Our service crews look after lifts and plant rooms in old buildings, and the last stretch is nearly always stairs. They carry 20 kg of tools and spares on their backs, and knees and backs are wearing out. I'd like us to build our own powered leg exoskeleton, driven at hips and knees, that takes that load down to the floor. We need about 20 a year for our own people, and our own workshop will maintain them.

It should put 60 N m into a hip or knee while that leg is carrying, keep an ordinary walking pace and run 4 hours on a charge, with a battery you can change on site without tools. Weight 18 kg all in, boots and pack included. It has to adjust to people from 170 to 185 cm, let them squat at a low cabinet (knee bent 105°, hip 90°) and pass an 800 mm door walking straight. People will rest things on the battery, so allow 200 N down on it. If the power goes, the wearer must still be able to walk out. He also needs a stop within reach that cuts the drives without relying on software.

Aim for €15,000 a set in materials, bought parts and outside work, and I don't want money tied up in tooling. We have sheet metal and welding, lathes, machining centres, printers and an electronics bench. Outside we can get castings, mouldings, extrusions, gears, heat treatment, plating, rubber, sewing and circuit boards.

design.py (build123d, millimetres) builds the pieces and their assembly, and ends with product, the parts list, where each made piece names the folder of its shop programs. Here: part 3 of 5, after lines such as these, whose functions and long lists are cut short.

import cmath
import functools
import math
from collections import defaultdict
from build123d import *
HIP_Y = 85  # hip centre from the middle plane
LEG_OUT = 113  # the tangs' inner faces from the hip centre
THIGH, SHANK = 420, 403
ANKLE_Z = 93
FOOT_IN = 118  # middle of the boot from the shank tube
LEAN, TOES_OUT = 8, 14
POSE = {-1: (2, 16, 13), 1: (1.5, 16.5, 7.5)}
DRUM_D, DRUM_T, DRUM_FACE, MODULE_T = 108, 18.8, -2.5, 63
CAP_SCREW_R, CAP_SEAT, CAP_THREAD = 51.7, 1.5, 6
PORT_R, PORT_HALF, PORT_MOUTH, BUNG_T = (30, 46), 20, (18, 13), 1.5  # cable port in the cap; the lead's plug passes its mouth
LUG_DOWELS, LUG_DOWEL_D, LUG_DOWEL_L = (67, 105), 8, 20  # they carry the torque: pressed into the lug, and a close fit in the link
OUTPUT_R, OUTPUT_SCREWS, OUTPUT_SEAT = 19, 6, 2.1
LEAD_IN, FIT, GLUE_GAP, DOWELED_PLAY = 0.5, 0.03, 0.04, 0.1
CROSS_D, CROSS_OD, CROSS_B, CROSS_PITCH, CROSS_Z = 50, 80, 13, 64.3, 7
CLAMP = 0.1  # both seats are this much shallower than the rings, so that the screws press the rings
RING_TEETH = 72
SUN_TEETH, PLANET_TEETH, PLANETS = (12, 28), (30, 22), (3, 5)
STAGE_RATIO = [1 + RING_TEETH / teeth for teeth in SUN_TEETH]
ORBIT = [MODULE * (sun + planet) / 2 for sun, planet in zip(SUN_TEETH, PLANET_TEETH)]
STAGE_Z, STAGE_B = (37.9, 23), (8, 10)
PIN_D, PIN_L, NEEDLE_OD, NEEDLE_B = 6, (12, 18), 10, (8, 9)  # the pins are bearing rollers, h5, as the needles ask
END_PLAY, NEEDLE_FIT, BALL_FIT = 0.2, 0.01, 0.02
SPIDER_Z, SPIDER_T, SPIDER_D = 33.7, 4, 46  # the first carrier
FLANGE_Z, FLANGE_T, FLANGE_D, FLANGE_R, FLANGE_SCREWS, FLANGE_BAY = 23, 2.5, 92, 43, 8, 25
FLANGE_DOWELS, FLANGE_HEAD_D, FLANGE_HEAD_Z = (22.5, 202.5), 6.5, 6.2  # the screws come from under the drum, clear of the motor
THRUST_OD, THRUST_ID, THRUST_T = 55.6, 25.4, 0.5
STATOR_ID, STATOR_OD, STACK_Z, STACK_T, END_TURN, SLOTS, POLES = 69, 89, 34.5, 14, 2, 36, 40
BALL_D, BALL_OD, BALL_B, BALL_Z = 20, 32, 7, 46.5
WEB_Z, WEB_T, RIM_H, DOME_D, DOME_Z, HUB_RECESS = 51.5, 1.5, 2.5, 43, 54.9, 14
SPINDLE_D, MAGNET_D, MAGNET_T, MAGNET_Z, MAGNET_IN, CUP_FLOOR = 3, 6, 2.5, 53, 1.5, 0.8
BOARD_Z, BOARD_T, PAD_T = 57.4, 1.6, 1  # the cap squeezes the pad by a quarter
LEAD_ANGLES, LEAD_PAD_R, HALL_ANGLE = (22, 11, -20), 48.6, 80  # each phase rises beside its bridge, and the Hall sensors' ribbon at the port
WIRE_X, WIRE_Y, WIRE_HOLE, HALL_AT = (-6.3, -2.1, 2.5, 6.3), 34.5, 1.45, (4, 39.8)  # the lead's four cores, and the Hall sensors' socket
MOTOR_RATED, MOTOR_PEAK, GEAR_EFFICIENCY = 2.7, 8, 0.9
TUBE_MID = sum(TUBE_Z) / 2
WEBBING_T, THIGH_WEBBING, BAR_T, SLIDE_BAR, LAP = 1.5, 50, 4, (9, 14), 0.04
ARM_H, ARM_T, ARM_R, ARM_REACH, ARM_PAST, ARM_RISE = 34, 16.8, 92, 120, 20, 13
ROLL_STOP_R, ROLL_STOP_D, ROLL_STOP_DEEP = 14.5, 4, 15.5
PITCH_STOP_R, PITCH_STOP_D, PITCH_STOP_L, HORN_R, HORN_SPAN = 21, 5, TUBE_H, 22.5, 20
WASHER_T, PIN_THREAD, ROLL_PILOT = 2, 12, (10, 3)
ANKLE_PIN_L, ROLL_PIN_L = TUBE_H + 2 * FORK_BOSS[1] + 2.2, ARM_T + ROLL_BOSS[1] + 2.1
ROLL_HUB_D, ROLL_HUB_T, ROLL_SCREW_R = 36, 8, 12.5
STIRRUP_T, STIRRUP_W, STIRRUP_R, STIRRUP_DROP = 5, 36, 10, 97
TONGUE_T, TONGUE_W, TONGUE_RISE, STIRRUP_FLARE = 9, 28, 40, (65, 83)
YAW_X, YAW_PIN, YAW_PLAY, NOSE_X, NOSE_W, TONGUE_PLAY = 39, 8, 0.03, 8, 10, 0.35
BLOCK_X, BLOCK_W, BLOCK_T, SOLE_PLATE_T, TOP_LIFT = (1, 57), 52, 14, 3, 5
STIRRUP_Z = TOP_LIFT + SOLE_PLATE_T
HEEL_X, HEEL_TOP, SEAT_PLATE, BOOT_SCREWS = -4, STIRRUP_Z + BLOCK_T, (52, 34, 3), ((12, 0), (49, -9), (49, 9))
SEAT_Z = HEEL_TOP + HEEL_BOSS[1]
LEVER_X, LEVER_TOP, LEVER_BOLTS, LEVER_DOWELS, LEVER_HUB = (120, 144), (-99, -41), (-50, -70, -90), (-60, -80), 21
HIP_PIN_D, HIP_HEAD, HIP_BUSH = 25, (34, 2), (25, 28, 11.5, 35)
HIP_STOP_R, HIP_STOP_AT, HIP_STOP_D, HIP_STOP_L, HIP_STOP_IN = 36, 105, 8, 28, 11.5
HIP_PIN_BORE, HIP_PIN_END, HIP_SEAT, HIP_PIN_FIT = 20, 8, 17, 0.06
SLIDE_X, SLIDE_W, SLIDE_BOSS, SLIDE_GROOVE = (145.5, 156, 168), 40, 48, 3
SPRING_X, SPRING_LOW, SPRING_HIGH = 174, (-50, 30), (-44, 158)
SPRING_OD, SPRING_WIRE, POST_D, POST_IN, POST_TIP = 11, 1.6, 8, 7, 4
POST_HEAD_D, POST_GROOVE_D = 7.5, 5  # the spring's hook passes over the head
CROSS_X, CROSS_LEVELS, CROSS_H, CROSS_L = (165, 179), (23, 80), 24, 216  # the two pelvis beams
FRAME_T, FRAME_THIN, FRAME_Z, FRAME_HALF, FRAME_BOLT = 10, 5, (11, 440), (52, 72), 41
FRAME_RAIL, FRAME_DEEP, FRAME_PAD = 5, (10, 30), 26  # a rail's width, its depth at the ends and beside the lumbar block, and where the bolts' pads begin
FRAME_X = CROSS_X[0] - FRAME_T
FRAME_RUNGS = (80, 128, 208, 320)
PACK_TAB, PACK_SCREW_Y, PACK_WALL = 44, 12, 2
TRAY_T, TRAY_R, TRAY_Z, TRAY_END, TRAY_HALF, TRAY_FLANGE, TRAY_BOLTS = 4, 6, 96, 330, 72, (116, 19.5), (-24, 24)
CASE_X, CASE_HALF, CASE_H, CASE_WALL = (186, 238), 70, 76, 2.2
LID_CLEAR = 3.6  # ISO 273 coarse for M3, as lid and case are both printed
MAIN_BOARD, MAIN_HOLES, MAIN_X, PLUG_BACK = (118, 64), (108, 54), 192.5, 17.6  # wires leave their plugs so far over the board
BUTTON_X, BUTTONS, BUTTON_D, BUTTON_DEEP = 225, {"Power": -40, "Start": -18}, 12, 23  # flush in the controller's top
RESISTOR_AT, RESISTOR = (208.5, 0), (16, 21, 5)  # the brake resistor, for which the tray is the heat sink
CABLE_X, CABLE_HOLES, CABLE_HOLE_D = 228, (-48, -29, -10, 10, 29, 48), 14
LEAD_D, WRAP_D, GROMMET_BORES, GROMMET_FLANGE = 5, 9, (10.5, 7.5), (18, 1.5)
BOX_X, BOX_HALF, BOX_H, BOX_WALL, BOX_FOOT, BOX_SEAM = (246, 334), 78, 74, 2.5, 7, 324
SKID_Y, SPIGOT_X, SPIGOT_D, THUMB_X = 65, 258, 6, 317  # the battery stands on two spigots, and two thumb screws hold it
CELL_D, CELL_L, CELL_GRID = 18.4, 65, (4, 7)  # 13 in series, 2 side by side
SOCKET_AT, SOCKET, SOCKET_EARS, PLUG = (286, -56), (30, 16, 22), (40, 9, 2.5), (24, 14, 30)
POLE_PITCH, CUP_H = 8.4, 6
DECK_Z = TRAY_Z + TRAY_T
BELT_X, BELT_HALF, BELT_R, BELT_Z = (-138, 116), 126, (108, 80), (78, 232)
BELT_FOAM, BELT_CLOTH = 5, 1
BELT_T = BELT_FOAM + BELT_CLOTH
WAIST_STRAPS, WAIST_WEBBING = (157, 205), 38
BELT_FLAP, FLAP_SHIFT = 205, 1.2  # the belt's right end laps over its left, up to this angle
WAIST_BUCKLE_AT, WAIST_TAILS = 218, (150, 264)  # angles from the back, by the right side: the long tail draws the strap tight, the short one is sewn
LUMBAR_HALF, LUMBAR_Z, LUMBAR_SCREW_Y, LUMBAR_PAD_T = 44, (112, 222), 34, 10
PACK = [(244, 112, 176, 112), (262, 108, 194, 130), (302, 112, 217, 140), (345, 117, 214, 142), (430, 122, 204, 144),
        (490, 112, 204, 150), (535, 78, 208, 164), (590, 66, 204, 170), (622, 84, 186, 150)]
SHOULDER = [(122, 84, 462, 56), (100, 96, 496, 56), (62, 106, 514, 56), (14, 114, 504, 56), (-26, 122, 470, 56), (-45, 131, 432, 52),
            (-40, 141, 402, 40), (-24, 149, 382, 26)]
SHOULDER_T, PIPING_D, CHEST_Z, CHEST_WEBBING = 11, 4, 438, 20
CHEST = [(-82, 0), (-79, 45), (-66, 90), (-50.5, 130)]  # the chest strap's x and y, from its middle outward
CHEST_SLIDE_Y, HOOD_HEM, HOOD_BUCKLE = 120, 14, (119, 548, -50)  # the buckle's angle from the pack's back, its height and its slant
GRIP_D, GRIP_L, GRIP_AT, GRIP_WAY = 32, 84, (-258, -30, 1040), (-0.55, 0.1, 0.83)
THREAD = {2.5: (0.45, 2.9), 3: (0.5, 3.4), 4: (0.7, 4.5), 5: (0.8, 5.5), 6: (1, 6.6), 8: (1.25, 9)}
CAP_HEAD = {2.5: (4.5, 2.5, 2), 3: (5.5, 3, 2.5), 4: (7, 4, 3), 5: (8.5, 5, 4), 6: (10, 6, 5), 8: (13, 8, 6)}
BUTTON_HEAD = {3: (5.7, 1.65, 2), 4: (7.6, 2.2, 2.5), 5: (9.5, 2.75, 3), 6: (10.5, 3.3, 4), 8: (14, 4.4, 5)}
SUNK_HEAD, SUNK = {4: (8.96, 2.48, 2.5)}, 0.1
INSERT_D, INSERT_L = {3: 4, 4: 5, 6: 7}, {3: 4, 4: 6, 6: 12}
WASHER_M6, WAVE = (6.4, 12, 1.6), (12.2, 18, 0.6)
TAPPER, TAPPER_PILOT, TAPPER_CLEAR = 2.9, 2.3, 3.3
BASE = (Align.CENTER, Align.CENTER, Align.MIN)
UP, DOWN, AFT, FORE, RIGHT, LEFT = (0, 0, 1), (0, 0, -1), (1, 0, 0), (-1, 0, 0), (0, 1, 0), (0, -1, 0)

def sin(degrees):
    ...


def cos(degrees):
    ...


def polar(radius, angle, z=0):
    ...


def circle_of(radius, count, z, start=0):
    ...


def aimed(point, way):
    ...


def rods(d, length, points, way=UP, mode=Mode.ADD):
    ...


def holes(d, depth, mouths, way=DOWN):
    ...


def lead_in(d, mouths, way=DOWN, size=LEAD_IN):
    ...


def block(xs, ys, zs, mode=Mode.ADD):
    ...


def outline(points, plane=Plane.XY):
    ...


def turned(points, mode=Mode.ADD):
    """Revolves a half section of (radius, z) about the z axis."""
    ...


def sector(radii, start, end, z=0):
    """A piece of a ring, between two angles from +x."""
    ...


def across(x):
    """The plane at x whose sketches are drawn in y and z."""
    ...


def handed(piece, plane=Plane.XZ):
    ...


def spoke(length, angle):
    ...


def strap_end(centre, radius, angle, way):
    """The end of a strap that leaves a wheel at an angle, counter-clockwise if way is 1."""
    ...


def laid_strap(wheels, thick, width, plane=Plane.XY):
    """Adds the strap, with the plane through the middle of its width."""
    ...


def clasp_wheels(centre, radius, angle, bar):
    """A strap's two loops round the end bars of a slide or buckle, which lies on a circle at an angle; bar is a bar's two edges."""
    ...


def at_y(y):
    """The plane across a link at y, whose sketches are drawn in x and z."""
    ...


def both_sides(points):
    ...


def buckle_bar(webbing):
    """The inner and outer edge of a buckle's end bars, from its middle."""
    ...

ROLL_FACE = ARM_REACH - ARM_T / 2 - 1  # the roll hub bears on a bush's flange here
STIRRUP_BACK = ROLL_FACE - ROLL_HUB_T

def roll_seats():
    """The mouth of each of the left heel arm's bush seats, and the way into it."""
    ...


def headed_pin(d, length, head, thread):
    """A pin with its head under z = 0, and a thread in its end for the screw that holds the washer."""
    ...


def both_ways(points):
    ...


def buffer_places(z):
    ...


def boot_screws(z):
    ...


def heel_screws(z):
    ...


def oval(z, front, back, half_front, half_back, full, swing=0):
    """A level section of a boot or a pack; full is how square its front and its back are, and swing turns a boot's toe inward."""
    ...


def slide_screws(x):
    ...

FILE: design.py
@functools.cache
def make_width_slide_left():
    front, step, back = SLIDE_X
    half, neck = SLIDE_W / 2, CROSS_LEVELS[1] + CROSS_H / 2 + 6
    with BuildPart() as slide:
        with BuildSketch(across(step)) as plate:
            Polygon((half, 0), (half, neck), (SPRING_HIGH[0] + 8, SPRING_HIGH[1] + 9), (SPRING_HIGH[0] - 9, SPRING_HIGH[1] + 9),
                    (SPRING_HIGH[0] - 9, SPRING_HIGH[1] - 8), (-half, neck), (-half, 0), align=None)
            fillet([v for v in plate.vertices() if v.Y > 1], 7)
            Circle(half)
            SlotCenterPoint((-17, 126), (-5, 107), 13, mode=Mode.SUBTRACT)
        extrude(amount=back - step)
        block((step, back - POST_IN), (-2 * SLIDE_W, SLIDE_W), (neck - 4, 2 * SPRING_HIGH[1]), Mode.SUBTRACT)  # the arm carries only the spring
        block((front, step), (-half, half), (0, SLIDE_BOSS))
        rods(SLIDE_W, step - front, [(front, 0, 0)], AFT)
        for z in CROSS_LEVELS:  # grooves for the pelvis beams
            block((back - SLIDE_GROOVE, back), (-SLIDE_W, SLIDE_W), (z - CROSS_H / 2 - 0.05, z + CROSS_H / 2 + 0.05), Mode.SUBTRACT)
        holes(HIP_PIN_D - HIP_PIN_FIT, HIP_SEAT, [(front, 0, 0)], AFT)
        holes(THREAD[8][1], back - front, [(back, 0, 0)], FORE)
        lead_in(HIP_PIN_D - HIP_PIN_FIT, [(front, 0, 0)], AFT)
        holes(HIP_STOP_D - FIT, HIP_STOP_IN + 0.5, [(front, *polar(HIP_STOP_R, HIP_STOP_AT)[:2])], AFT)
        holes(POST_D - FIT, back - step, [(back, *SPRING_HIGH)], FORE)
        holes(6, back - front, slide_screws(back), FORE)  # M6
    return slide.part


def make_width_slide_right():
    return handed(make_width_slide_left())


HIP_PIN_END_X = SLIDE_X[0] + HIP_SEAT
HIP_PIN_L = HIP_PIN_END_X - LEVER_X[0] + (HIP_BUSH[1] - HIP_BUSH[0]) / 2 + 0.1


def make_hip_pin():
    """Hollow; the hip's peak torque and the load bend it to 250 MPa."""
    with BuildPart() as pin:
        headed_pin(HIP_PIN_D, HIP_PIN_L, HIP_HEAD, 8)
        holes(HIP_PIN_BORE, HIP_HEAD[1] + HIP_PIN_L - HIP_PIN_END, [(0, 0, -HIP_HEAD[1])], UP)
    return pin.part


def make_spring_post(reach):
    """Pressed in up to its collar; the spring's hook lies in the groove, reach from there."""
    r, collar, groove, head = POST_D / 2, POST_D / 2 + 1, POST_GROOVE_D / 2, POST_HEAD_D / 2
    with BuildPart() as post:
        turned([(0, -POST_IN), (r - LEAD_IN, -POST_IN), (r, LEAD_IN - POST_IN), (r, 0), (collar, 0), (collar, reach - 1), (groove, reach - 1),
                (groove, reach + 1), (head, reach + 1), (head, reach + POST_TIP - LEAD_IN), (head - LEAD_IN, reach + POST_TIP), (0, reach + POST_TIP)])
    return post.part


def make_lower_post():
    return make_spring_post(SPRING_X - LEVER_X[1])


def make_upper_post():
    return make_spring_post(SPRING_X - SLIDE_X[2])


def spring_ends(side):
    """Both hooks of a hip's spring, from that hip's centre."""
    low = (Rot(side * POSE[side][0], 0, 0) * Pos(SPRING_X, -side * SPRING_LOW[0], SPRING_LOW[1])).position
    return low, Vector(SPRING_X, -side * SPRING_HIGH[0], SPRING_HIGH[1])


SPRING_L = round(min((high - low).length for low, high in map(spring_ends, POSE)) - POST_D - 2.4, 1)


def make_hip_spring():
    """A tension spring of 42 to 82 N; its two hooks, which lie in the posts' grooves, are left out."""
    with BuildPart() as spring:
        Cylinder(SPRING_OD / 2, SPRING_L, align=BASE)
        holes(SPRING_OD - 2 * SPRING_WIRE, SPRING_L, [(0, 0, SPRING_L)])
    return spring.part


# ================================================================ Back frame, controller and battery
def make_pelvis_beam():
    """Drawn about its own middle, flat: x along it, z from front to back."""
    thick = CROSS_X[1] - CROSS_X[0]
    with BuildPart() as beam:
        with BuildSketch():
            RectangleRounded(CROSS_L, CROSS_H, 2)
            with GridLocations(2 * HIP_Y - 4, 0, 2, 1):  # the slides are set to the wearer's hips
                SlotCenterToCenter(34, THREAD[6][1], mode=Mode.SUBTRACT)
        extrude(amount=thick)
        holes(THREAD[6][1], thick, [(y, 0, thick) for y in (-FRAME_BOLT, FRAME_BOLT)])
        holes(5, thick, [(y, 0, thick) for y in TRAY_BOLTS])  # M5
        holes(14, thick, [(0, 0, thick)])
    return beam.part


def frame_bolts(x):
    return [(x, y, z) for z in CROSS_LEVELS for y in (-FRAME_BOLT, FRAME_BOLT)]


def lumbar_screws(x):
    return [(x, y, z) for z in FRAME_RUNGS[1:3] for y in (-LUMBAR_SCREW_Y, LUMBAR_SCREW_Y)]


def pack_screws(x):
    return [(x, y, FRAME_RUNGS[2]) for y in (-PACK_SCREW_Y, PACK_SCREW_Y)]


def frame_half(z):
    """The frame's half width at a height."""
    (narrow, wide), flare = FRAME_HALF, FRAME_RUNGS[2]
    return narrow + (wide - narrow) * max(z - flare, 0) / (FRAME_Z[1] - flare)


def rail_profile():
    """The rails' front edge: height, and depth from the frame's back."""
    return [(z, FRAME_DEEP[k]) for z, k in zip((FRAME_Z[0], *LUMBAR_Z, FRAME_Z[1]), (0, 1, 1, 0))]


def frame_between(inset, low, high):
    """The frame's outline from one height to another, drawn in by inset at both sides."""
    return outline(both_sides([(frame_half(z) - inset, z) for z in (low, *[FRAME_RUNGS[2]] * (low < FRAME_RUNGS[2] < high), high)]))


def frame_blank():
    """Drawn flat: x across the back, y up, and z from the pads' faces to the back. The rails are not yet tapered."""
    (foot, top), front = FRAME_Z, FRAME_T - FRAME_DEEP[1]
    with BuildPart() as blank:
        with BuildSketch(Plane.XY.offset(front)) as plate:
            add(frame_between(0, foot, top))
            fillet(plate.vertices().group_by(Axis.Y)[-1], FRAME_RAIL)
            levels = (CROSS_LEVELS[0], *FRAME_RUNGS, top - 7)
            for low, high in zip(levels, levels[1:]):
                with BuildSketch(mode=Mode.SUBTRACT) as window:
                    add(frame_between(FRAME_RAIL, low + 7, high - 7))
                    fillet(window.vertices(), 9)
        extrude(amount=FRAME_DEEP[1])
        extrude(frame_between(FRAME_RAIL, foot - 1, top + 1), front, dir=UP, mode=Mode.SUBTRACT)
        block((-FRAME_PAD, FRAME_PAD), FRAME_Z, (0, FRAME_T - FRAME_THIN), Mode.SUBTRACT)
        extrude(frame_between(FRAME_RAIL, PACK[0][0], top + 1), FRAME_T - FRAME_THIN, dir=UP, mode=Mode.SUBTRACT)
        holes(6, FRAME_T, [(y, z, FRAME_T) for _, y, z in frame_bolts(0)])  # M6
        holes(THREAD[6][1], FRAME_T, [(y, z, FRAME_T) for _, y, z in lumbar_screws(0)])
        holes(5, FRAME_T, [(y, z, FRAME_T) for _, y, z in pack_screws(0)])  # M5
    return blank.part


def make_back_frame():
    with BuildPart() as frame:
        add(frame_blank())
        side = [(z, FRAME_T - depth) for z, depth in rail_profile()] + [(z, FRAME_T) for z in FRAME_Z[::-1]]
        extrude(outline(side, Plane.YZ), FRAME_HALF[1], both=True, mode=Mode.INTERSECT)
    return frame.part


def case_feet(z):
    return [(x, y, z) for x in (CASE_X[0] + 22, CASE_X[1] - 16) for y in (7 - CASE_HALF, CASE_HALF - 7)]


def on_skids(x, z):
    return [(x, way * SKID_Y, z) for way in (-1, 1)]


def resistor_screw(z):
    return [(RESISTOR_AT[0], RESISTOR_AT[1] - 5, z)]


def socket_ears(z):
    return [(SOCKET_AT[0] + way * SOCKET_EARS[0] / 2, SOCKET_AT[1], z) for way in (-1, 1)]


TRAY_FLAT = CROSS_X[1] + TRAY_T + TRAY_R  # where the deck's bend begins


def socket_outline(grow=0):
    with BuildSketch() as sketch:
        RectangleRounded(SOCKET[0] + 2 * grow, SOCKET[1] + 2 * grow, 1 + grow)
        SlotCenterToCenter(SOCKET_EARS[0], SOCKET_EARS[1] + 2 * grow)
    return sketch.sketch


def tray_deck():
    neck = TRAY_FLANGE[0] / 2
    with BuildSketch() as deck:
        add(outline(both_ways([(TRAY_FLAT, neck), (TRAY_FLAT + 2, neck), (TRAY_FLAT + 9, TRAY_HALF), (TRAY_END, TRAY_HALF)])))
        fillet(deck.vertices().group_by(Axis.X)[-1], 4)
        with Locations(*[(CABLE_X, y) for y in CABLE_HOLES]):
            Circle(CABLE_HOLE_D / 2, mode=Mode.SUBTRACT)
        with Locations((sum(BOX_X) / 2, 7)):
            RectangleRounded(68, 94, 10, mode=Mode.SUBTRACT)
        add(Pos(*SOCKET_AT) * socket_outline(0.5), mode=Mode.SUBTRACT)
    return deck.sketch


def tray_front():
    """The front flange: x across the back, y down from its bend."""
    with BuildSketch() as flange:
        Rectangle(*TRAY_FLANGE, align=(Align.CENTER, Align.MIN))
        fillet(flange.vertices().group_by(Axis.Y)[-1], 3)
    return flange.sketch


def tray_bolts(x, places=TRAY_BOLTS):
    return [(x, y, CROSS_LEVELS[1]) for y in places]


def make_battery_tray():
    axis_z, width = TRAY_Z - TRAY_R, TRAY_FLANGE[0]
    with BuildPart() as tray:
        extrude(Pos(0, 0, TRAY_Z) * tray_deck(), TRAY_T, dir=UP)
        extrude(Plane((TRAY_FLAT, width / 2, axis_z), AFT, LEFT) * sector((TRAY_R, TRAY_R + TRAY_T), 90, 180), width, dir=LEFT)
        extrude(Plane((CROSS_X[1], 0, axis_z), LEFT, AFT) * tray_front(), TRAY_T, dir=AFT)
        holes(TAPPER_CLEAR, TRAY_T, case_feet(DECK_Z))
        holes(SPIGOT_D + 0.5, TRAY_T, on_skids(SPIGOT_X, DECK_Z))
        holes(THREAD[4][1], TRAY_T, on_skids(THUMB_X, DECK_Z))
        holes(3, TRAY_T, resistor_screw(DECK_Z))  # M3
        holes(THREAD[5][1], TRAY_T, tray_bolts(CROSS_X[1]), AFT)
        holes(12, TRAY_T, tray_bolts(CROSS_X[1], (-FRAME_BOLT, FRAME_BOLT)), AFT)  # room for the frame's bolts
    return tray.part

CASE_MID = DECK_Z + CASE_H / 2


def case_posts(x):
    return [(x, y, CASE_MID + z) for y in (5 - CASE_HALF, CASE_HALF - 5) for z in (5 - CASE_H / 2, CASE_H / 2 - 5)]


def board_screws(x):
    return [(x, y / 2, CASE_MID + z / 2) for y in (-MAIN_HOLES[0], MAIN_HOLES[0]) for z in (-MAIN_HOLES[1], MAIN_HOLES[1])]


def case_outline(x, inset=0):
    with BuildSketch(across(x)) as sketch:
        with Locations((0, CASE_MID)):
            RectangleRounded(2 * (CASE_HALF - inset), CASE_H - 2 * inset, 5 - inset)
    return sketch.sketch


def make_controller_case():
    front, back = CASE_X
    with BuildPart() as case:
        extrude(case_outline(front), back - front, dir=AFT)
        extrude(case_outline(front + CASE_WALL, CASE_WALL), back - front, dir=AFT, mode=Mode.SUBTRACT)
        rods(8, 11, case_posts(back), FORE)
        rods(8, MAIN_X - front - 1, board_screws(front + 1), AFT)
        rods(7, 10, case_feet(DECK_Z))
        holes(INSERT_D[3], 8, case_posts(back), FORE)
        holes(INSERT_D[3], 5.3, board_screws(MAIN_X), FORE)
        holes(BUTTON_D + 0.3, CASE_WALL, [(BUTTON_X, y, DECK_Z + CASE_H) for y in BUTTONS.values()])
        holes(TAPPER_PILOT, 9, case_feet(DECK_Z), UP)
        with BuildSketch(Plane.XY.offset(DECK_Z)):  # round the tray's grommets and the brake resistor
            with Locations((CABLE_X - 9, 0)):
                RectangleRounded(40, 2 * CABLE_HOLES[-1] + 18, 8, align=(Align.MIN, Align.CENTER))
            with Locations((RESISTOR_AT[0] + 5, RESISTOR_AT[1] + 5)):
                RectangleRounded(RESISTOR[0] + 20, RESISTOR[1] + 20, 4)
        extrude(amount=CASE_WALL, mode=Mode.SUBTRACT)
    return case.part


def make_controller_lid():
    with BuildPart() as lid:
        extrude(case_outline(CASE_X[1]), 2.5, dir=AFT)
        holes(LID_CLEAR, 2.5, case_posts(CASE_X[1]), AFT)
        with BuildSketch(across(CASE_X[1])):  # vents
            with Locations((0, CASE_MID)):
                with GridLocations(9, 0, 11, 1):
                    SlotOverall(44, 3, rotation=90)
        extrude(amount=2.5, mode=Mode.SUBTRACT)
    return lid.part


def make_push_button():
    """With its head on z = 0, and two tags."""
    with BuildPart() as button:
        r = BUTTON_D / 2
        turned([(0, 1.4), (r - 1.6, 1.4), (r - 1.6, 1), (r - 1.3, 1), (r - 1.3, 1.5), (r + 0.5, 1.5), (r + 1, 1), (r + 1, 0), (r, 0), (r, 5 - BUTTON_DEEP), (0, 5 - BUTTON_DEEP)])
        with Locations((0, 0, -BUTTON_DEEP)):
            with GridLocations(0, 5, 1, 2):
                Box(2, 0.5, 5, align=BASE)
    return button.part


def make_button_nut():
    with BuildPart() as nut:
        with BuildSketch():
            RegularPolygon(7, 6, major_radius=False, rotation=30)
            Circle(BUTTON_D / 2, mode=Mode.SUBTRACT)
        extrude(amount=-2)
    return nut.part


def make_brake_resistor():
    width, length, high = RESISTOR
    with BuildPart() as resistor:
        Box(width, length, high, align=BASE)
        holes(3.6, high, [(0, resistor_screw(0)[0][1] - RESISTOR_AT[1], high)])
        for x in (-5, 5):
            block((x - 0.75, x + 0.75), (length / 2, length / 2 + 7), (2.4, 3))
    return resistor.part


def make_grommet(inside):
    bore, neck, (flange, thick), grip = inside / 2, CABLE_HOLE_D / 2, GROMMET_FLANGE, TRAY_T
    with BuildPart() as grommet:
        turned([(bore + 0.5, -thick), (flange / 2 - 0.5, -thick), (flange / 2, 0), (neck, 0), (neck, grip), (neck + 0.6, grip), (neck - 0.5, grip + 2), (bore, grip + 2), (bore, 0)])
    return grommet.part


def make_cable_tie(bundle):
    with BuildPart() as tie:
        Cylinder(bundle / 2 + 1, 2.5)
        block((bundle / 2, bundle / 2 + 3.6), (-2.5, 2.5), (-2.35, 2.35))
        Cylinder(bundle / 2, 5, mode=Mode.SUBTRACT)
    return tie.part


def make_main_board():
    with BuildPart() as board:
        with BuildSketch():
            RectangleRounded(*MAIN_BOARD, 3)
            with GridLocations(*MAIN_HOLES, 2, 2):
                Circle(1.6, mode=Mode.SUBTRACT)
        extrude(amount=BOARD_T)
    return board.part


BOX_Z = (DECK_Z + BOX_FOOT, DECK_Z + BOX_FOOT + BOX_H)


def box_outline(x, inset=0):
    with BuildSketch(across(x)) as sketch:
        with Locations((0, sum(BOX_Z) / 2)):
            RectangleRounded(2 * (BOX_HALF - inset), BOX_H - 2 * inset, 4 - inset)
    return sketch.sketch


def lid_screws(x):
    return [(x, y, z) for y in (6 - BOX_HALF, BOX_HALF - 6) for z in (BOX_Z[0] + 6, BOX_Z[1] - 6)]


def make_battery_box():
    """It carries its own socket, and so lifts off the tray as one, to be changed or charged."""
    (front, _), (foot, top) = BOX_X, BOX_Z
    with BuildPart() as box:
        extrude(box_outline(front), BOX_SEAM - front, dir=AFT)
        chamfer(box.edges().group_by(Axis.X)[0], 1.5)
        chamfer(box.edges().group_by(Axis.X)[-1], 0.5)
        extrude(box_outline(front + BOX_WALL, BOX_WALL), BOX_SEAM, dir=AFT, mode=Mode.SUBTRACT)
        rods(8.4, 14, lid_screws(BOX_SEAM), FORE)
        holes(TAPPER_PILOT, 10, lid_screws(BOX_SEAM), FORE)
        grip = [(BOX_SEAM - 36, top), (BOX_SEAM - 30, top + 6), (BOX_SEAM - 3, top + 6), (BOX_SEAM - 1, top)]
        for way in (-1, 1):
            extrude(outline(grip, at_y(way * (BOX_HALF - 11))), 7, both=True)
            block((SPIGOT_X, THUMB_X), (way * SKID_Y - 2.5, way * SKID_Y + 2.5), (DECK_Z, foot))
        rods(11, BOX_FOOT, on_skids(SPIGOT_X, DECK_Z) + on_skids(THUMB_X, DECK_Z))
        with Locations(*on_skids(SPIGOT_X, TRAY_Z)):
            Cone(SPIGOT_D / 2 - 1, SPIGOT_D / 2, 1, align=BASE)
        rods(SPIGOT_D, TRAY_T - 1, on_skids(SPIGOT_X, TRAY_Z + 1))
        holes(INSERT_D[4], 8, on_skids(THUMB_X, DECK_Z), UP)
        extrude(Pos(*SOCKET_AT, TRAY_Z) * socket_outline(), foot - TRAY_Z, dir=UP)
        holes(TAPPER_PILOT, 8, socket_ears(TRAY_Z), UP)
        with BuildSketch(Plane.XY.offset(TRAY_Z)):  # room for the socket's solder cups and their wires
            with Locations(SOCKET_AT):
                RectangleRounded(SOCKET[0] - 4, SOCKET[1] - 5, 3)
        extrude(amount=foot + BOX_WALL - TRAY_Z, mode=Mode.SUBTRACT)
    return box.part


def make_battery_lid():
    back = BOX_X[1]
    with BuildPart() as lid:
        extrude(box_outline(BOX_SEAM), back - BOX_SEAM, dir=AFT)
        chamfer(lid.edges().group_by(Axis.X)[-1], 1.5)
        chamfer(lid.edges().group_by(Axis.X)[0], 0.5)
        extrude(box_outline(BOX_SEAM, BOX_WALL), back - BOX_WALL - BOX_SEAM, dir=AFT, mode=Mode.SUBTRACT)
        rods(8.4, back - BOX_SEAM - 2, lid_screws(BOX_SEAM), AFT)
        holes(TAPPER_CLEAR, back - BOX_SEAM, lid_screws(back), FORE)
        holes(6.2, back - BOX_SEAM - 4, lid_screws(back), FORE)
    return lid.part


def make_cell_pack():
    """Cells between two holders; the protection board stands in the two free places."""
    across_, along, pitch = *CELL_GRID, CELL_D + 0.4
    high = BOX_H - 2 * BOX_WALL - 0.3
    with BuildPart() as pack:
        for z in (0, high - 5):
            with Locations((0, 0, z)):
                Box(BOX_X[1] - BOX_X[0] - 2 * BOX_WALL - 0.4, along * pitch + 3, 5, align=BASE)
        cells = [((i - (across_ - 1) / 2) * pitch, (j - (along - 1) / 2) * pitch, (high - CELL_L) / 2) for i in range(across_) for j in range(along) if j or i in (0, 3)]
        rods(CELL_D, CELL_L, cells)
        block((-17, 17), (-along * pitch / 2, 5 - along * pitch / 2), (0, high))
        with Locations((SOCKET_AT[0] - sum(BOX_X) / 2, SOCKET_AT[1] + 1, 0)):  # where its leads come out
            Box(SOCKET[0] - 4, 10, 5, align=BASE, mode=Mode.SUBTRACT)
    return pack.part


def make_battery_socket():
    with BuildPart() as socket:
        with BuildSketch():
            RectangleRounded(*SOCKET[:2], 1)
        extrude(amount=-SOCKET[2])
        extrude(socket_outline(), SOCKET_EARS[2], dir=DOWN)
        block((-PLUG[0] / 2, PLUG[0] / 2), (-PLUG[1] / 2, PLUG[1] / 2), (-SOCKET[2], 10 - SOCKET[2]), Mode.SUBTRACT)
        holes(TAPPER_CLEAR, SOCKET_EARS[2], [(way * SOCKET_EARS[0] / 2, 0, 0) for way in (-1, 1)])
        rods(4.5, CUP_H, [(k * POLE_PITCH, 0, 0) for k in (-1, 0, 1)])  # solder cups
    return socket.part


def make_battery_plug():
    with BuildPart() as plug:
        block((-PLUG[0] / 2, PLUG[0] / 2), (-PLUG[1] / 2 - FIT, PLUG[1] / 2 + FIT), (10 - SOCKET[2], -2 - SOCKET[2]))
        with Locations((0, 0, -2 - SOCKET[2] - PLUG[2])):
            with GridLocations(POLE_PITCH, 0, 3, 1):
                Box(7, PLUG[1] - 2, PLUG[2], align=BASE)
    return plug.part


def make_inline_plug():
    with BuildPart() as plug:
        Box(12, 10, 26)
        Box(13.5, 11.5, 9)
        holes(8, 26, [(0, 0, 13)])
    return plug.part


def make_joint_plug():
    """A mated pair, with its latch."""
    with BuildPart() as plug:
        Box(7, 8, 25)
        block((-1.7, 1.7), (4, 7), (-4, 8))
        holes(LEAD_D, 25, [(0, 0, 12.5)])
    return plug.part


# ================================================================ Harness, pack and stop button
def waist_wheels(out, shift=0):
    """The four bends round the waist, counter-clockwise from the left front; shift sets the front ones further forward."""
    (front, back), (fore_r, aft_r) = BELT_X, BELT_R
    fore, aft = complex(front + fore_r - shift, fore_r - BELT_HALF), complex(back - aft_r, aft_r - BELT_HALF)
    return [(fore, fore_r + out), (aft, aft_r + out), (aft.conjugate(), aft_r + out), (fore.conjugate(), fore_r + out)]


def waist_pad_wheels():
    out = BELT_FOAM / 2
    return [(complex(BELT_X[0] - out, -1), 0), *waist_wheels(out), (complex(BELT_X[0] - out, 1), 0)]


def waist_belt_wheels():
    out = BELT_FOAM + BELT_CLOTH / 2
    left, *_, right = waist_wheels(out, FLAP_SHIFT)
    return [(complex(BELT_X[0] - out, BELT_HALF - BELT_R[0]), 0), *waist_wheels(out)[:3], right, left, strap_end(*left, BELT_FLAP, 1)]


def waist_strap_wheels():
    """From the long tail through the buckle, round the waist, and through the buckle's other half to the short tail."""
    ring = waist_wheels(BELT_T + WEBBING_T / 2, FLAP_SHIFT)
    left, *_, right = waist_wheels(BELT_T + 1.5 * WEBBING_T + LAP, FLAP_SHIFT)
    first, second = clasp_wheels(left[0], BELT_R[0] + BELT_T, WAIST_BUCKLE_AT, buckle_bar(WAIST_WEBBING))
    around = [(centre, -radius) for centre, radius in (ring[0], *ring[::-1])]
    return [strap_end(*right, WAIST_TAILS[0], -1), right, left, *first, *around, *second, left, strap_end(*left, WAIST_TAILS[1], 1)]


def make_waistband(wheels, thick, height):
    with BuildPart() as band:
        laid_strap(wheels, thick, height)
    return band.part


def make_waist_pad():
    return make_waistband(waist_pad_wheels(), BELT_FOAM, BELT_Z[1] - BELT_Z[0])


def make_waist_belt():
    return make_waistband(waist_belt_wheels(), BELT_CLOTH, BELT_Z[1] - BELT_Z[0])


def make_waist_strap():
    return make_waistband(waist_strap_wheels(), WEBBING_T, WAIST_WEBBING)


def on_waist(bend, angle, layers, z):
    """The plane of a slide or buckle on one of the waist's bends, over so many layers of webbing."""
    centre, radius = waist_wheels(BELT_T + layers * WEBBING_T + LAP * (layers > 1), FLAP_SHIFT)[bend]
    at = centre + spoke(radius, angle)
    return Plane((at.real, at.imag, z), polar(1, angle + 90), polar(1, angle)).location


def make_lumbar_block():
    front = BELT_X[1] + BELT_T
    with BuildPart() as lumbar:
        block((front, FRAME_X), (-LUMBAR_HALF, LUMBAR_HALF), LUMBAR_Z)
        fillet(lumbar.edges().filter_by(Axis.X), 6)
        block((front + 5, FRAME_X), (3 - LUMBAR_HALF, LUMBAR_HALF - 3), (LUMBAR_Z[0] + 3, LUMBAR_Z[1] - 3), Mode.SUBTRACT)
        rods(15, FRAME_X - front - 4, lumbar_screws(FRAME_X), FORE)
        holes(INSERT_D[6], 20, lumbar_screws(FRAME_X), FORE)
        levels = (LUMBAR_Z[0] + 7, *WAIST_STRAPS, sum(WAIST_STRAPS) / 2)
        holes(2, 5, [(front, 8 * k, z) for k in range(-4, 5) for z in levels if abs(k) < 4 or z in levels[1::2]], AFT)  # belt and straps are stitched on through these
        for z in WAIST_STRAPS:  # the waist straps pass through here
            block((front, front + WEBBING_T), (-LUMBAR_HALF, LUMBAR_HALF), (z - WAIST_WEBBING / 2 - 1, z + WAIST_WEBBING / 2 + 1), Mode.SUBTRACT)
    return lumbar.part


def make_lumbar_pad():
    with BuildPart() as pad:
        with BuildSketch():
            RectangleRounded(2 * LUMBAR_HALF, LUMBAR_Z[1] - LUMBAR_Z[0], 14)
        extrude(amount=LUMBAR_PAD_T)
    return pad.part


def pack_section(row, inset=0):
    z, front, back, half = row
    return oval(z, front + inset, back - inset, half - inset, half - inset, (4, 4))


@functools.cache
def pack_body():
    with BuildPart() as body:
        loft([pack_section(row) for row in PACK])
    return body.part


def make_pack_bag():
    """A bag for a frame: the back frame is sized to its sleeve, and to the two eyelets in the tab under it."""
    wide, wall, back = FRAME_HALF[1] + 1, PACK_WALL, CROSS_X[0]
    (low, deep), (top, slim) = rail_profile()[2:]
    front = lambda z: back - deep + (deep - slim) * (z - low) / (top - low)
    sleeve = lambda out, start: outline([(back + out, start), (back + out, top + out), (front(top + out) - out, top + out), (front(start) - out, start)], at_y(0))
    with BuildPart() as bag:
        add(pack_body())
        extrude(pack_section(PACK[-2], -2 * wall), HOOD_HEM, dir=DOWN)  # the hood's hem
        rows = [(PACK[0][0] + wall, *PACK[0][1:]), *PACK[1:-1], (PACK[-1][0] - wall, *PACK[-1][1:])]
        loft([pack_section(row, 1.5 * wall) for row in rows], mode=Mode.SUBTRACT)
        extrude(sleeve(wall, PACK[0][0] + 1), wide + wall, both=True)
        extrude(sleeve(0, PACK[0][0] - 1), wide, both=True, mode=Mode.SUBTRACT)
        block((CROSS_X[0], CROSS_X[0] + wall), (-PACK_TAB / 2, PACK_TAB / 2), (FRAME_RUNGS[2] - 9, PACK[0][0] + 1))
        holes(THREAD[5][1], wall, pack_screws(CROSS_X[0]), AFT)
        holes(20, 2 * wall, [(140, 0, PACK[-1][0])])  # mouth of the draw cord
    return bag.part


def ribbon(rows, thick, lift=0):
    """A soft strip through rows of (point, the way across it, width), or one that lies on such a strip."""
    points, faces = [Vector(row[0]) for row in rows], []
    for k, (point, (_, way, width)) in enumerate(zip(points, rows)):
        ahead = (points[min(k + 1, len(rows) - 1)] - points[max(k - 1, 0)]).normalized()
        way = Vector(way)
        with BuildSketch(Plane(point, way - ahead * way.dot(ahead), ahead)) as section:
            with Locations((0, lift)):
                if thick > 3:
                    RectangleRounded(width, thick, 0.45 * thick)
                else:
                    Rectangle(width, thick)
        faces.append(section.sketch.face())
    loft(faces)


@functools.cache
def make_shoulder_strap_left():
    x, y, z, _ = SHOULDER[-1]
    rows = [((x, -y, z), (0.35 * (z < 450), -1, -0.25 * (z > 480)), width) for x, y, z, width in SHOULDER]
    with BuildPart() as strap:
        ribbon(rows, SHOULDER_T)
        ribbon([(point, way, PIPING_D) for point, way, _ in rows], PIPING_D, SHOULDER_T / 2)  # piping, on which the chest strap slides
        ribbon([(point, way, 20) for point, way in (((x - 4, 2 - y, z + 5), (0.35, -1, 0)), ((0, -156, 358), (0.2, -1, 0.5)), ((45, -158, 330), (0.4, -0.2, 1)),
                                                     ((92, -148, 312), (0.3, 0, 1)), ((134, -127, 306), (0, 0, 1)))], WEBBING_T)
        add(pack_body(), mode=Mode.SUBTRACT)
    return max(strap.solids(), key=lambda solid: solid.volume)


def make_chest_strap():
    with BuildPart() as strap:
        ribbon([((x, y, CHEST_Z), UP, CHEST_WEBBING) for x, y in [(x, -y) for x, y in CHEST[:0:-1]] + CHEST], WEBBING_T)
        ribbon([((x, 36, z), RIGHT, 18) for x, z in ((-80.5, 436), (-92, 400), (-110, 360), (-124, 322))], WEBBING_T)  # its loose end
    return strap.part


def make_chest_slide():
    with BuildPart() as slide:
        with BuildSketch():
            RectangleRounded(12, CHEST_WEBBING + 6, 3)
            RectangleRounded(6, CHEST_WEBBING + 1, 1, mode=Mode.SUBTRACT)
        extrude(amount=BAR_T)
    return slide.part


def chest_slide_at(side):
    start, end = (Vector(x, side * y, CHEST_Z) for x, y in CHEST[-2:])
    along = (end - start).normalized()
    out = Vector(UP).cross(along) * side
    return Plane(start + along * (CHEST_SLIDE_Y - CHEST[-2][1]) / abs(along.Y) + out * WEBBING_T / 2, along, out).location


def make_pack_belt():
    """The pack's own belt: a padded wing at each side, and webbing across the front."""
    level = 267
    with BuildPart() as belt:
        for side in (-1, 1):
            ribbon([((x, side * y, level), UP, width) for x, y, width in ((122, 104, 56), (84, 131, 64), (30, 141, 66), (-30, 141, 66), (-72, 127, 60), (-98, 106, 44))], 16)
        ribbon([((x, y, level), UP, WAIST_WEBBING) for x, y in ((-94, -110), (-120, -76), (-134, -38), (-137, 0), (-134, 38), (-120, 76), (-94, 110))], WEBBING_T)
        add(pack_body(), mode=Mode.SUBTRACT)
    return max(belt.solids(), key=lambda solid: solid.volume)


def on_pack(angle, z, proud=0):
    """The plane that lies on the pack at a height, and at an angle from its back."""
    way = Vector(cos(angle), sin(angle), 0)
    hit, normal = max(pack_body().find_intersection_points(Axis((165, 0, z), way)), key=lambda found: found[0].dot(way))
    return Plane(hit + normal * proud, Vector(UP).cross(normal), normal)


PACK_STRAP = [(-104, 392), (-96, 376), (-88, 362), (-80, 353), (-72, 349), (-60, 347), (-40, 346), (0, 346)]  # angle, height


def pack_buckle_at(side):
    return on_pack(side * 98, 380, 4.6).location * Rot(0, 0, side * 40)


def make_pack_strap():
    """The red strap that draws the pack together, with its two hanging ends."""
    with BuildPart() as strap:
        path = PACK_STRAP + [(-angle, z) for angle, z in PACK_STRAP[-2::-1]]
        ribbon([(plane.origin, plane.y_dir, 20) for plane in (on_pack(angle, z, 1.2) for angle, z in path)], WEBBING_T)
        for side in (-1, 1):
            start = on_pack(side * 92, 366, 1.6).origin
            ribbon([(start + Vector(x, side * y, z), AFT, 12) for x, y, z in ((0, 0, 0), (3, 3, -40), (-1, 3, -95), (-8, 2, -150))], WEBBING_T)
            with Locations(pack_buckle_at(side)):
                Box(46, 28, 10, align=BASE, mode=Mode.SUBTRACT)
    return strap.part


def make_stop_grip():
    with BuildPart() as grip:
        r, foot = GRIP_D / 2, -GRIP_L
        turned([(r - 4.1, -8), (r - 2.1, -8), (r - 2.1, -16), (r, -16), (r, foot + 26), (r - 3, foot + 4), (r - 7, foot), (2.3, foot), (2.3, foot + 8),
                (r - 5, foot + 8), (r - 2, foot + 26), (r - 2, -22), (r - 4.1, -19)])
    return grip.part


def make_stop_collar():
    with BuildPart() as collar:
        r = GRIP_D / 2
        turned([(8.1, 0), (r - 1.5, 0), (r, -1.5), (r, -16), (r - 2, -16), (r - 2, -2), (8.1, -2)])  # 16 mm panel hole
    return collar.part


def make_stop_body():
    with BuildPart() as body:
        turned([(0, 8), (9, 8), (10.5, 6.5), (10.5, 0), (8, 0), (8, -28), (0, -28)])
        with Locations((0, 0, -34)):
            with GridLocations(6, 8, 2, 2):
                Box(2.8, 0.5, 6, align=BASE)
    return body.part


def make_stop_head():
    with BuildPart() as head:
        rods(30, 11, [(0, 0, 14)])
        fillet(head.edges().group_by(Axis.Z)[-1], 7)
        rods(13, 6, [(0, 0, 8)])
    return head.part


def make_stop_nut():
    with BuildPart() as nut:
        turned([(8, -2), (10, -2), (10, -6), (8, -6)])
    return nut.part


# ================================================================ Standard parts
def make_screw(standard, m, length):
    """ISO4762 socket cap, ISO7380 button head, or a pan-head tapping screw."""
    d, high, key = {"ISO4762": CAP_HEAD, "ISO7380": BUTTON_HEAD, "TAPPING": {TAPPER: (5.5, 2.4, 2)}}[standard][m]
    tip = (0.1 * m, 0.8 * m) if standard == "TAPPING" else (0.38 * m, 0.12 * m)
    crown = {"ISO4762": [(1, 0.9), (0.9, 1)], "ISO7380": [(1, 0.15), (0.9, 0.42), (0.7, 0.75), (0.45, 1)], "TAPPING": [(1, 0.55), (0.65, 1)]}[standard]
    with BuildPart() as screw:
        turned([(0, -length), (tip[0], -length), (m / 2, tip[1] - length), (m / 2, 0), (d / 2, 0), *[(u * d / 2, v * high) for u, v in crown], (0, high)])
        with BuildSketch(Plane.XY.offset(high)):
            RegularPolygon(key / 2, 6, major_radius=False)
        extrude(amount=-0.55 * high, mode=Mode.SUBTRACT)
    return screw.part


def make_sunk_screw(m, length):
    """ISO10642; its length includes the head."""
    d, high, key = SUNK_HEAD[m]
    with BuildPart() as screw:
        turned([(0, -length), (0.38 * m, -length), (m / 2, 0.12 * m - length), (m / 2, -high), (d / 2, 0), (0, 0)])
        with BuildSketch():
            RegularPolygon(key / 2, 6, major_radius=False)
        extrude(amount=-0.7 * high, mode=Mode.SUBTRACT)
    return screw.part


def make_washer(bore, outside, thick):
    with BuildPart() as washer:
        Cylinder(outside / 2, thick, align=BASE)
        holes(bore, thick, [(0, 0, thick)])
    return washer.part


def make_wave_washer():
    return make_washer(*WAVE)


def make_insert(m):
    with BuildPart() as insert:
        rods(INSERT_D[m], INSERT_L[m], [(0, 0, 0)], DOWN)
        holes(m, INSERT_L[m], [(0, 0, 0)])
    return insert.part


def make_thumb_screw():
    with BuildPart() as screw:
        turned([(0, -10), (1.5, -10), (2, -9.5), (2, 0), (8, 0), (8, 3), (7.5, 3.5), (0, 3.5)])
    return screw.part


def make_dowel(d, length):
    with BuildPart() as dowel:
        Cylinder(d / 2, length, align=BASE)
        chamfer(dowel.edges().filter_by(GeomType.CIRCLE), 0.1 * d)
    return dowel.part


def make_flanged_bush(bore, outside, length, flange):
    wall, face = (outside - bore) / 2, bore / 2 + 0.02
    with BuildPart() as bush:
        turned([(face, wall - length), (outside / 2 - 0.2, wall - length), (outside / 2, wall + 0.6 - length), (outside / 2, -0.6 * wall), (outside / 2 + 0.6 * wall, 0),
                (flange / 2, 0), (flange / 2, wall), (face + 1.4 * wall, wall), (face, -0.4 * wall)])
    return bush.part


def make_o_ring(bore, cord):
    with BuildPart() as ring:
        Torus((bore + cord) / 2, cord / 2)
    return ring.part


def make_magnet():
    with BuildPart() as magnet:
        Cylinder(MAGNET_D / 2, MAGNET_T, align=BASE)
    return magnet.part


# ================================================================ Where each copy goes, what it moves with, and in what order
SIDES = {-1: "left", 1: "right"}
places, bodies, housings = defaultdict(list), defaultdict(list, {"pelvis": []}), {}
order, joins, joints, stops, couples, drives, springs, slings, bends, cables = ([] for _ in range(10))


def point(frame, at=(0, 0, 0)):
    return [round(v, 3) for v in (frame * Pos(*at)).position]


def heading(frame, way):
    return [round(v, 6) for v in ((frame * Pos(*way)).position - frame.position).normalized()]


def leg_frames(side, height):
    abduction, hip, knee = POSE[side]
    outward = Plane((0, 0, 0), (-side, 0, 0), (0, side, 0)).location
    f = {"centre": Pos(0, 0, height) * Rot(0, -LEAN, 0) * Pos(0, side * HIP_Y, 0)}
    f["arc"] = f["centre"] * Rot(side * abduction, 0, 0)
    f["carriage"] = f["arc"] * Rot(0, 0, -side * TOES_OUT)
    f["hip"] = f["carriage"] * outward * Pos(0, 0, LEG_OUT)
    f["thigh"] = f["hip"] * Rot(0, 0, side * hip)
    f["knee"] = f["thigh"] * Pos(0, -THIGH, 0)
    f["shank"] = f["knee"] * Rot(0, 0, -side * knee)
    f["ankle"] = f["shank"] * Pos(0, -SHANK, TUBE_MID) * outward.inverse()
    plumb = [heading(f["ankle"], way)[2] for way in (AFT, RIGHT, UP)]
    roll = -math.degrees(math.asin(plumb[1] / cos(ARM_RISE)))
    rolled = heading(Rot(0, -ARM_RISE, 0) * Rot(roll, 0, 0) * Rot(0, ARM_RISE, 0), UP)
    pitch = math.degrees(math.atan2(plumb[0], plumb[2]) - math.atan2(rolled[0], rolled[2]))
    f["arm"] = f["ankle"] * Rot(0, pitch - ARM_RISE, 0)
    f["roll"] = f["arm"] * Pos(0, -side * FOOT_IN, 0) * Rot(roll, 0, 0)
    f["foot"] = f["roll"] * Rot(0, ARM_RISE, 0) * Pos(0, 0, -ANKLE_Z)
    return f | {"pitch": pitch, "rolled": roll}


HIP_Z = -min(leg_frames(side, 0)["foot"].position.Z for side in SIDES)
PELVIS = Pos(0, 0, HIP_Z) * Rot(0, -LEAN, 0)
LEGS = {side: leg_frames(side, HIP_Z) for side in SIDES}
GRIP = aimed(GRIP_AT, GRIP_WAY)


def copy(piece, body, at):
    places[piece].append(at)
    bodies[body].append(f"{piece}-{len(places[piece])}")
    return bodies[body][-1]


def group(name):
    """The steps of what is built aside first."""
    order.append({"group": name, "steps": []})
    return order[-1]["steps"]


def put(steps, names, frame=None, way=None, travel=None, **more):
    steps.append({"put": names if isinstance(names, list) else [names], **({"from": heading(frame, way), "travel": travel} if way else {}), **more})
    return names


def fit(steps, piece, body, frame, at=Pos(), way=None, travel=None, to=None, by=None):
    """One copy: where it lies in a frame, the way it comes from, and what it is joined to."""
    name = put(steps, copy(piece, body, frame * at), frame, way, travel)
    if to:
        joins.append([name, to, by])
    return name


def several(steps, piece, body, frame, spots, way, travel=None, to=None, by=None, axis=None):
    """Screws or pins that stand at spots and come from one way."""
    names = [copy(piece, body, frame * aimed(spot, axis or way)) for spot in spots]
    joins.extend([name, to, by] for name in names if to)
    return put(steps, names, frame, way, travel or SCREWS[piece][2] + 4)


def hinge(name, on, moves, frame, axis, limits=(), drawn=0, at=(0, 0, 0), **more):
    ends = [round(end - drawn, 2) for end in limits]
    joints.append({"name": name, "type": "hinge", "on": on, "moves": moves, "at": point(frame, at), "axis": heading(frame, axis), **({"range": ends} if ends else {}), **more})
    return ends


def free(side, hip=25, knee=55):
    return {"after": {f"{SIDES[side]} hip": hip, f"{SIDES[side]} knee": knee}}


def stop(joint, ends, first, second):
    stops.extend({"joint": joint, "at": end, "between": [first, second]} for end in ends)


def cable(d, finish, *stretches):
    """Stretches are (body, frame, points); a point may carry its direction as three more numbers."""
    cables.append({"d": d, "finish": finish, "through": [[body, point(frame, p[:3]), *([heading(frame, p[3:])] if p[3:] else [])]
                                                         for body, frame, points in stretches for p in points]})


# Every machine screw is set with medium thread locker
SCREWS = {f"Cap screw M{m}x{length}": ("ISO4762", m, length)
          for m, length in ((2.5, 6), (3, 10), (4, 10), (4, 12), (4, 16), (5, 12), (5, 16), (5, 35), (6, 20), (6, 25), (8, 30))}
SCREWS |= {f"Button screw M{m}x{length}": ("ISO7380", m, length) for m, length in ((3, 6), (3, 10), (3, 25), (5, 10), (5, 12), (6, 12), (8, 12))}
SCREWS |= {f"Countersunk screw M4x{length}": ("ISO10642", 4, length) for length in (8, 10)}
SCREWS |= {f"Tapping screw {TAPPER}x{length}": ("TAPPING", TAPPER, length) for length in (9.5, 13)}
DOWELS = {f"Dowel {d}x{length}": (d, length) for d, length in ((3, 10), (4, 24), (5, 10), (PITCH_STOP_D, PITCH_STOP_L), (6, 28), (HIP_STOP_D, HIP_STOP_L), (YAW_PIN, 16))}
ROLLERS = {f"{word} planet pin": (PIN_D, length) for word, length in zip(("First", "Second"), PIN_L)}
DOWELS |= {"Lug dowel": (LUG_DOWEL_D, LUG_DOWEL_L)}  # drawn out by a thread in its end, which is left out


def build_module(name, fixed, moving, frame, way, limits, posed):
    """One joint module. Its housing goes with the fixed body; way is 1 if bending the joint turns the drum about +z."""
    turn, axis = way * posed, (0, 0, way)
    out = frame * Rot(0, 0, turn)
    spider_turn = 180 / SUN_TEETH[1] + turn * STAGE_RATIO[1]
    spider, rotor = frame * Rot(0, 0, spider_turn), frame * Rot(0, 0, 180 / SUN_TEETH[0] + spider_turn * STAGE_RATIO[0])
    on_spider, on_rotor, at = f"{name} first carrier", f"{name} rotor", lambda z: Pos(0, 0, z)
    ends = hinge(name, fixed, moving, frame, axis, limits, posed)
    hinge(on_spider, fixed, on_spider, frame, axis)
    hinge(on_rotor, fixed, on_rotor, frame, axis)

    steps = group(f"{name} output carrier")
    carrier = fit(steps, "Output carrier", moving, out)
    several(steps, "Second planet pin", moving, out, circle_of(ORBIT[1], PLANETS[1], STAGE_Z[1] + STAGE_B[1] - END_PLAY - PIN_L[1]), UP, 10, carrier, "press")
    steps = group(on_spider)
    plate = fit(steps, "First carrier", on_spider, spider, at(SPIDER_Z))
    second_sun = fit(steps, "Second sun", on_spider, spider, at(STAGE_Z[1]), DOWN, 8, plate, "glue")
    several(steps, "First planet pin", on_spider, spider, circle_of(ORBIT[0], PLANETS[0], SPIDER_Z + 0.1), UP, 8, plate, "press")
    planets = [[], []]
    for stage, (word, on, angle) in enumerate((("First", on_spider, spider_turn), ("Second", moving, turn))):
        for k in range(PLANETS[stage]):
            body, orbit = f"{name} {word.lower()} planet {k + 1}", angle + 360 * k / PLANETS[stage]
            seat = frame * Pos(polar(ORBIT[stage], orbit, STAGE_Z[stage])) * Rot(0, 0, orbit * (1 - RING_TEETH / PLANET_TEETH[stage]))
            steps = group(body)
            planets[stage].append((body, fit(steps, f"{word} planet", body, seat)))
            fit(steps, f"{word} needle bearing", body, seat, at((STAGE_B[stage] - NEEDLE_B[stage]) / 2), UP, 12, planets[stage][-1][1], "press")
            hinge(body, on, body, seat, axis)
    steps = group(f"{name} stator seat")
    seat = fit(steps, "Stator seat", fixed, frame)
    rings = put(steps, [copy("Rotor bearing outer ring", fixed, frame * at(BALL_Z)), copy("Rotor bearing inner ring", on_rotor, frame * at(BALL_Z))], frame, DOWN, 30)
    joins.append([rings[0], seat, "press"])
    steps = group(on_rotor)
    hub = fit(steps, "Rotor hub", on_rotor, rotor)
    first_sun = fit(steps, "First sun", on_rotor, rotor, at(STAGE_Z[0]), DOWN, 10, hub, "glue")
    magnets = fit(steps, "Rotor ring", on_rotor, rotor, at(STACK_Z), DOWN, 20, hub, "glue")
    joins.append([rings[1], hub, "glue"])  # here and on the spindle, a retaining compound that lets go under a puller

    steps = group(name)
    housing = housings[name] = fit(steps, "Joint housing", fixed, frame)
    put(steps, [copy("Output bearing outer ring", fixed, frame * at(CROSS_Z)), copy("Output bearing inner ring", moving, out * at(CROSS_Z))], frame, UP, 60)
    put(steps, f"@{name} output carrier", frame, UP, 60)
    several(steps, "Dowel 3x10", fixed, frame, [polar(FLANGE_R, angle, FLANGE_Z - CLAMP - 5.5) for angle in FLANGE_DOWELS], UP, 50, housing, "press")
    ring = fit(steps, "Ring gear", fixed, frame, Pos(), UP, 50)
    put(steps, [f"@{body}" for body, _ in planets[1]], frame, UP, 45)
    fit(steps, "Thrust washer", fixed, frame, at(SPIDER_Z - THRUST_T - 0.1), UP, 35)
    put(steps, f"@{on_spider}", frame, UP, 45)
    put(steps, [f"@{body}" for body, _ in planets[0]], frame, UP, 30)
    fit(steps, "Thrust washer", fixed, frame, at(BALL_Z - THRUST_T), UP, 20)
    fit(steps, "Gear seal", fixed, frame, at(FLANGE_Z + FLANGE_T + 0.6), UP, 40)
    put(steps, f"@{name} stator seat", frame, UP, 40)
    several(steps, "Button screw M3x25", fixed, frame, circle_of(FLANGE_R, FLANGE_SCREWS, FLANGE_HEAD_Z), DOWN)
    stator = put(steps, [copy(piece, fixed, frame * at(STACK_Z)) for piece in ("Stator stack", "Stator winding")], frame, UP, 32)[0]
    joins.append([stator, seat, "glue"])
    put(steps, f"@{on_rotor}", frame, UP, 45)
    spindle = fit(steps, "Encoder spindle", moving, out, Pos(), UP, 48, carrier, "glue")
    fit(steps, "Encoder magnet", moving, out, at(MAGNET_Z), UP, 12, spindle, "glue")
    board = fit(steps, "Drive board", fixed, frame, at(BOARD_Z), UP, 12)
    fit(steps, "Thermal pad", fixed, frame, at(BOARD_Z + BOARD_T), UP, 8, board, "glue")
    cap = fit(steps, "Joint cap", fixed, frame, Pos(), UP, 10)
    port = fit(steps, "Cable port", fixed, frame, Pos(), UP, 8, cap, "glue")
    fit(steps, "Port bung", fixed, frame, at(MODULE_T + 0.5 - BUNG_T), UP, 6, port, "press")
    several(steps, "Cap screw M2.5x6", fixed, frame, circle_of(CAP_SCREW_R, 4, MODULE_T - CAP_SEAT), UP)
    several(steps, "Dowel 5x10", moving, out, circle_of(OUTPUT_R, 2, CROSS_Z + 5.7, 90), DOWN, 14, carrier, "press")
    leg, joint = name.split()
    drum = fit(steps, f"{joint.capitalize()} drum {leg}", moving, out, Pos(), DOWN, 24)
    several(steps, "Cap screw M4x10", moving, out, circle_of(OUTPUT_R, OUTPUT_SCREWS, OUTPUT_SEAT), DOWN, 14)

    stop(name, ends, drum, housing)
    for stage, drive in enumerate((on_spider, name)):
        couples.extend({"follows": body, "drive": drive, "ratio": -RING_TEETH / PLANET_TEETH[stage], "between": [planet, ring], "planet": True} for body, planet in planets[stage])
    couples.append({"follows": on_spider, "drive": name, "ratio": STAGE_RATIO[1], "between": [second_sun, planets[1][0][1]], "planet": True})
    couples.append({"follows": on_rotor, "drive": on_spider, "ratio": STAGE_RATIO[0], "between": [first_sun, planets[0][0][1]], "planet": True})
    gain = math.prod(STAGE_RATIO) * GEAR_EFFICIENCY
    drives.append({"joint": name, "by": [stator, magnets], "rated": int(MOTOR_RATED * gain), "peak": round(MOTOR_PEAK * gain), "speed": 340, "brake": False})
    # the motor's leads are bonded to the shell, clear of the rotor
    rise = [(39, 0, STACK_Z - END_TURN - 0.5, 1, 0, -0.15), (45.2, 0, 31.5, *AFT), (50.6, 0, 36.9, *UP), (50.4, 0, WEB_Z, *UP)]
    for angle, colour in zip(LEAD_ANGLES, ("red", "yellow", "black")):
        cable(1.8, f"{colour} plastic", (fixed, frame * Rot(0, 0, angle), rise + [(LEAD_PAD_R, 0, BOARD_Z, -0.4, 0, 1)]))
    over = BOARD_Z + BOARD_T + 1
    cable(0.8, "white plastic", (fixed, frame * Rot(0, 0, HALL_ANGLE), rise + [(50.4, 0, BOARD_Z, *UP), (47.8, 0, over, *FORE)]), (fixed, frame, [(HALL_AT[0], HALL_AT[1] + 2, over, *LEFT)]))

def build_foot(side, f):
    """Boot, heel block, stirrup and roll hub."""
    word, foot = SIDES[side], f["foot"]
    heel, boot = f"{word} stirrup", f"{word} foot"
    steps = group(heel)
    stirrup = fit(steps, "Stirrup", heel, foot)
    hub = fit(steps, "Roll hub", heel, f["roll"], Plane((ROLL_FACE, 0, 0), (0, -side, 0), AFT).location, AFT, 10)
    several(steps, "Button screw M5x12", heel, f["roll"], [(STIRRUP_BACK - STIRRUP_T, y, z) for y, z, _ in circle_of(ROLL_SCREW_R, 4, 0, 45)], FORE)
    roll_stop, = several(steps, "Dowel 4x24", heel, f["roll"], [(STIRRUP_BACK, -side * ROLL_STOP_R, 0)], AFT, 26, hub, "press")
    steps = group(f"{word} heel cup")
    lift = fit(steps, "Top lift", boot, foot)
    fit(steps, "Boot heel", boot, foot, Pos(), UP, 8, lift, "glue")
    steps = group(f"{word} heel")
    heel_block = fit(steps, "Heel block", boot, foot)
    several(steps, f"Dowel {YAW_PIN}x16", boot, foot, [(YAW_X, 0, HEEL_TOP - 0.5)], DOWN, 18, heel_block, "press")
    buffers = several(steps, "Yaw buffer", boot, foot, buffer_places(STIRRUP_Z + TONGUE_T + TONGUE_PLAY), DOWN, 12, heel_block, "glue")
    bends.extend([buffer, stirrup] for buffer in buffers)
    put(steps, f"@{heel}", foot, DOWN, 16)
    plate = fit(steps, "Sole plate", boot, foot, Pos(0, 0, TOP_LIFT), DOWN, 8)
    several(steps, "Countersunk screw M4x10", boot, foot, heel_screws(TOP_LIFT + SUNK), DOWN)
    put(steps, f"@{word} heel cup", foot, DOWN, 25)
    joins.append([lift, plate, "glue"])
    steps = group(boot)
    sole = put(steps, [copy(f"{part} {word}", boot, foot) for part in ("Boot sole", "Boot upper", "Boot laces")])[0]
    put(steps, f"@{word} heel", foot, DOWN, 140)
    fit(steps, "Seat plate", boot, foot, Pos(0, 0, SEAT_Z), UP, 150)
    several(steps, "Countersunk screw M4x8", boot, foot, boot_screws(SEAT_Z + SEAT_PLATE[2] - SUNK), UP, 170)
    insole = put(steps, copy(f"Insole {word}", boot, foot), in_place="opened")  # bent, and pushed in through the boot's mouth
    joins.append([insole, sole, "glue"])

    steps = group(f"{word} ankle")
    on_arm = f"{word} heel arm"
    arm = fit(steps, f"Heel arm {word}", on_arm, f["arm"])
    for (x, y, z), way in roll_seats():
        several(steps, "Roll bush", on_arm, f["arm"], [(x, -side * y, z)], tuple(-Vector(way)), 14, arm, "press")
    put(steps, f"@{boot}", f["roll"], FORE, 30)
    end = ROLL_FACE + ROLL_PIN_L
    several(steps, "Ankle washer", heel, f["roll"], [(end, 0, 0)], AFT, 6)
    several(steps, "Button screw M6x12", heel, f["roll"], [(end + WASHER_T, 0, 0)], AFT)
    return arm, roll_stop, stirrup, heel_block
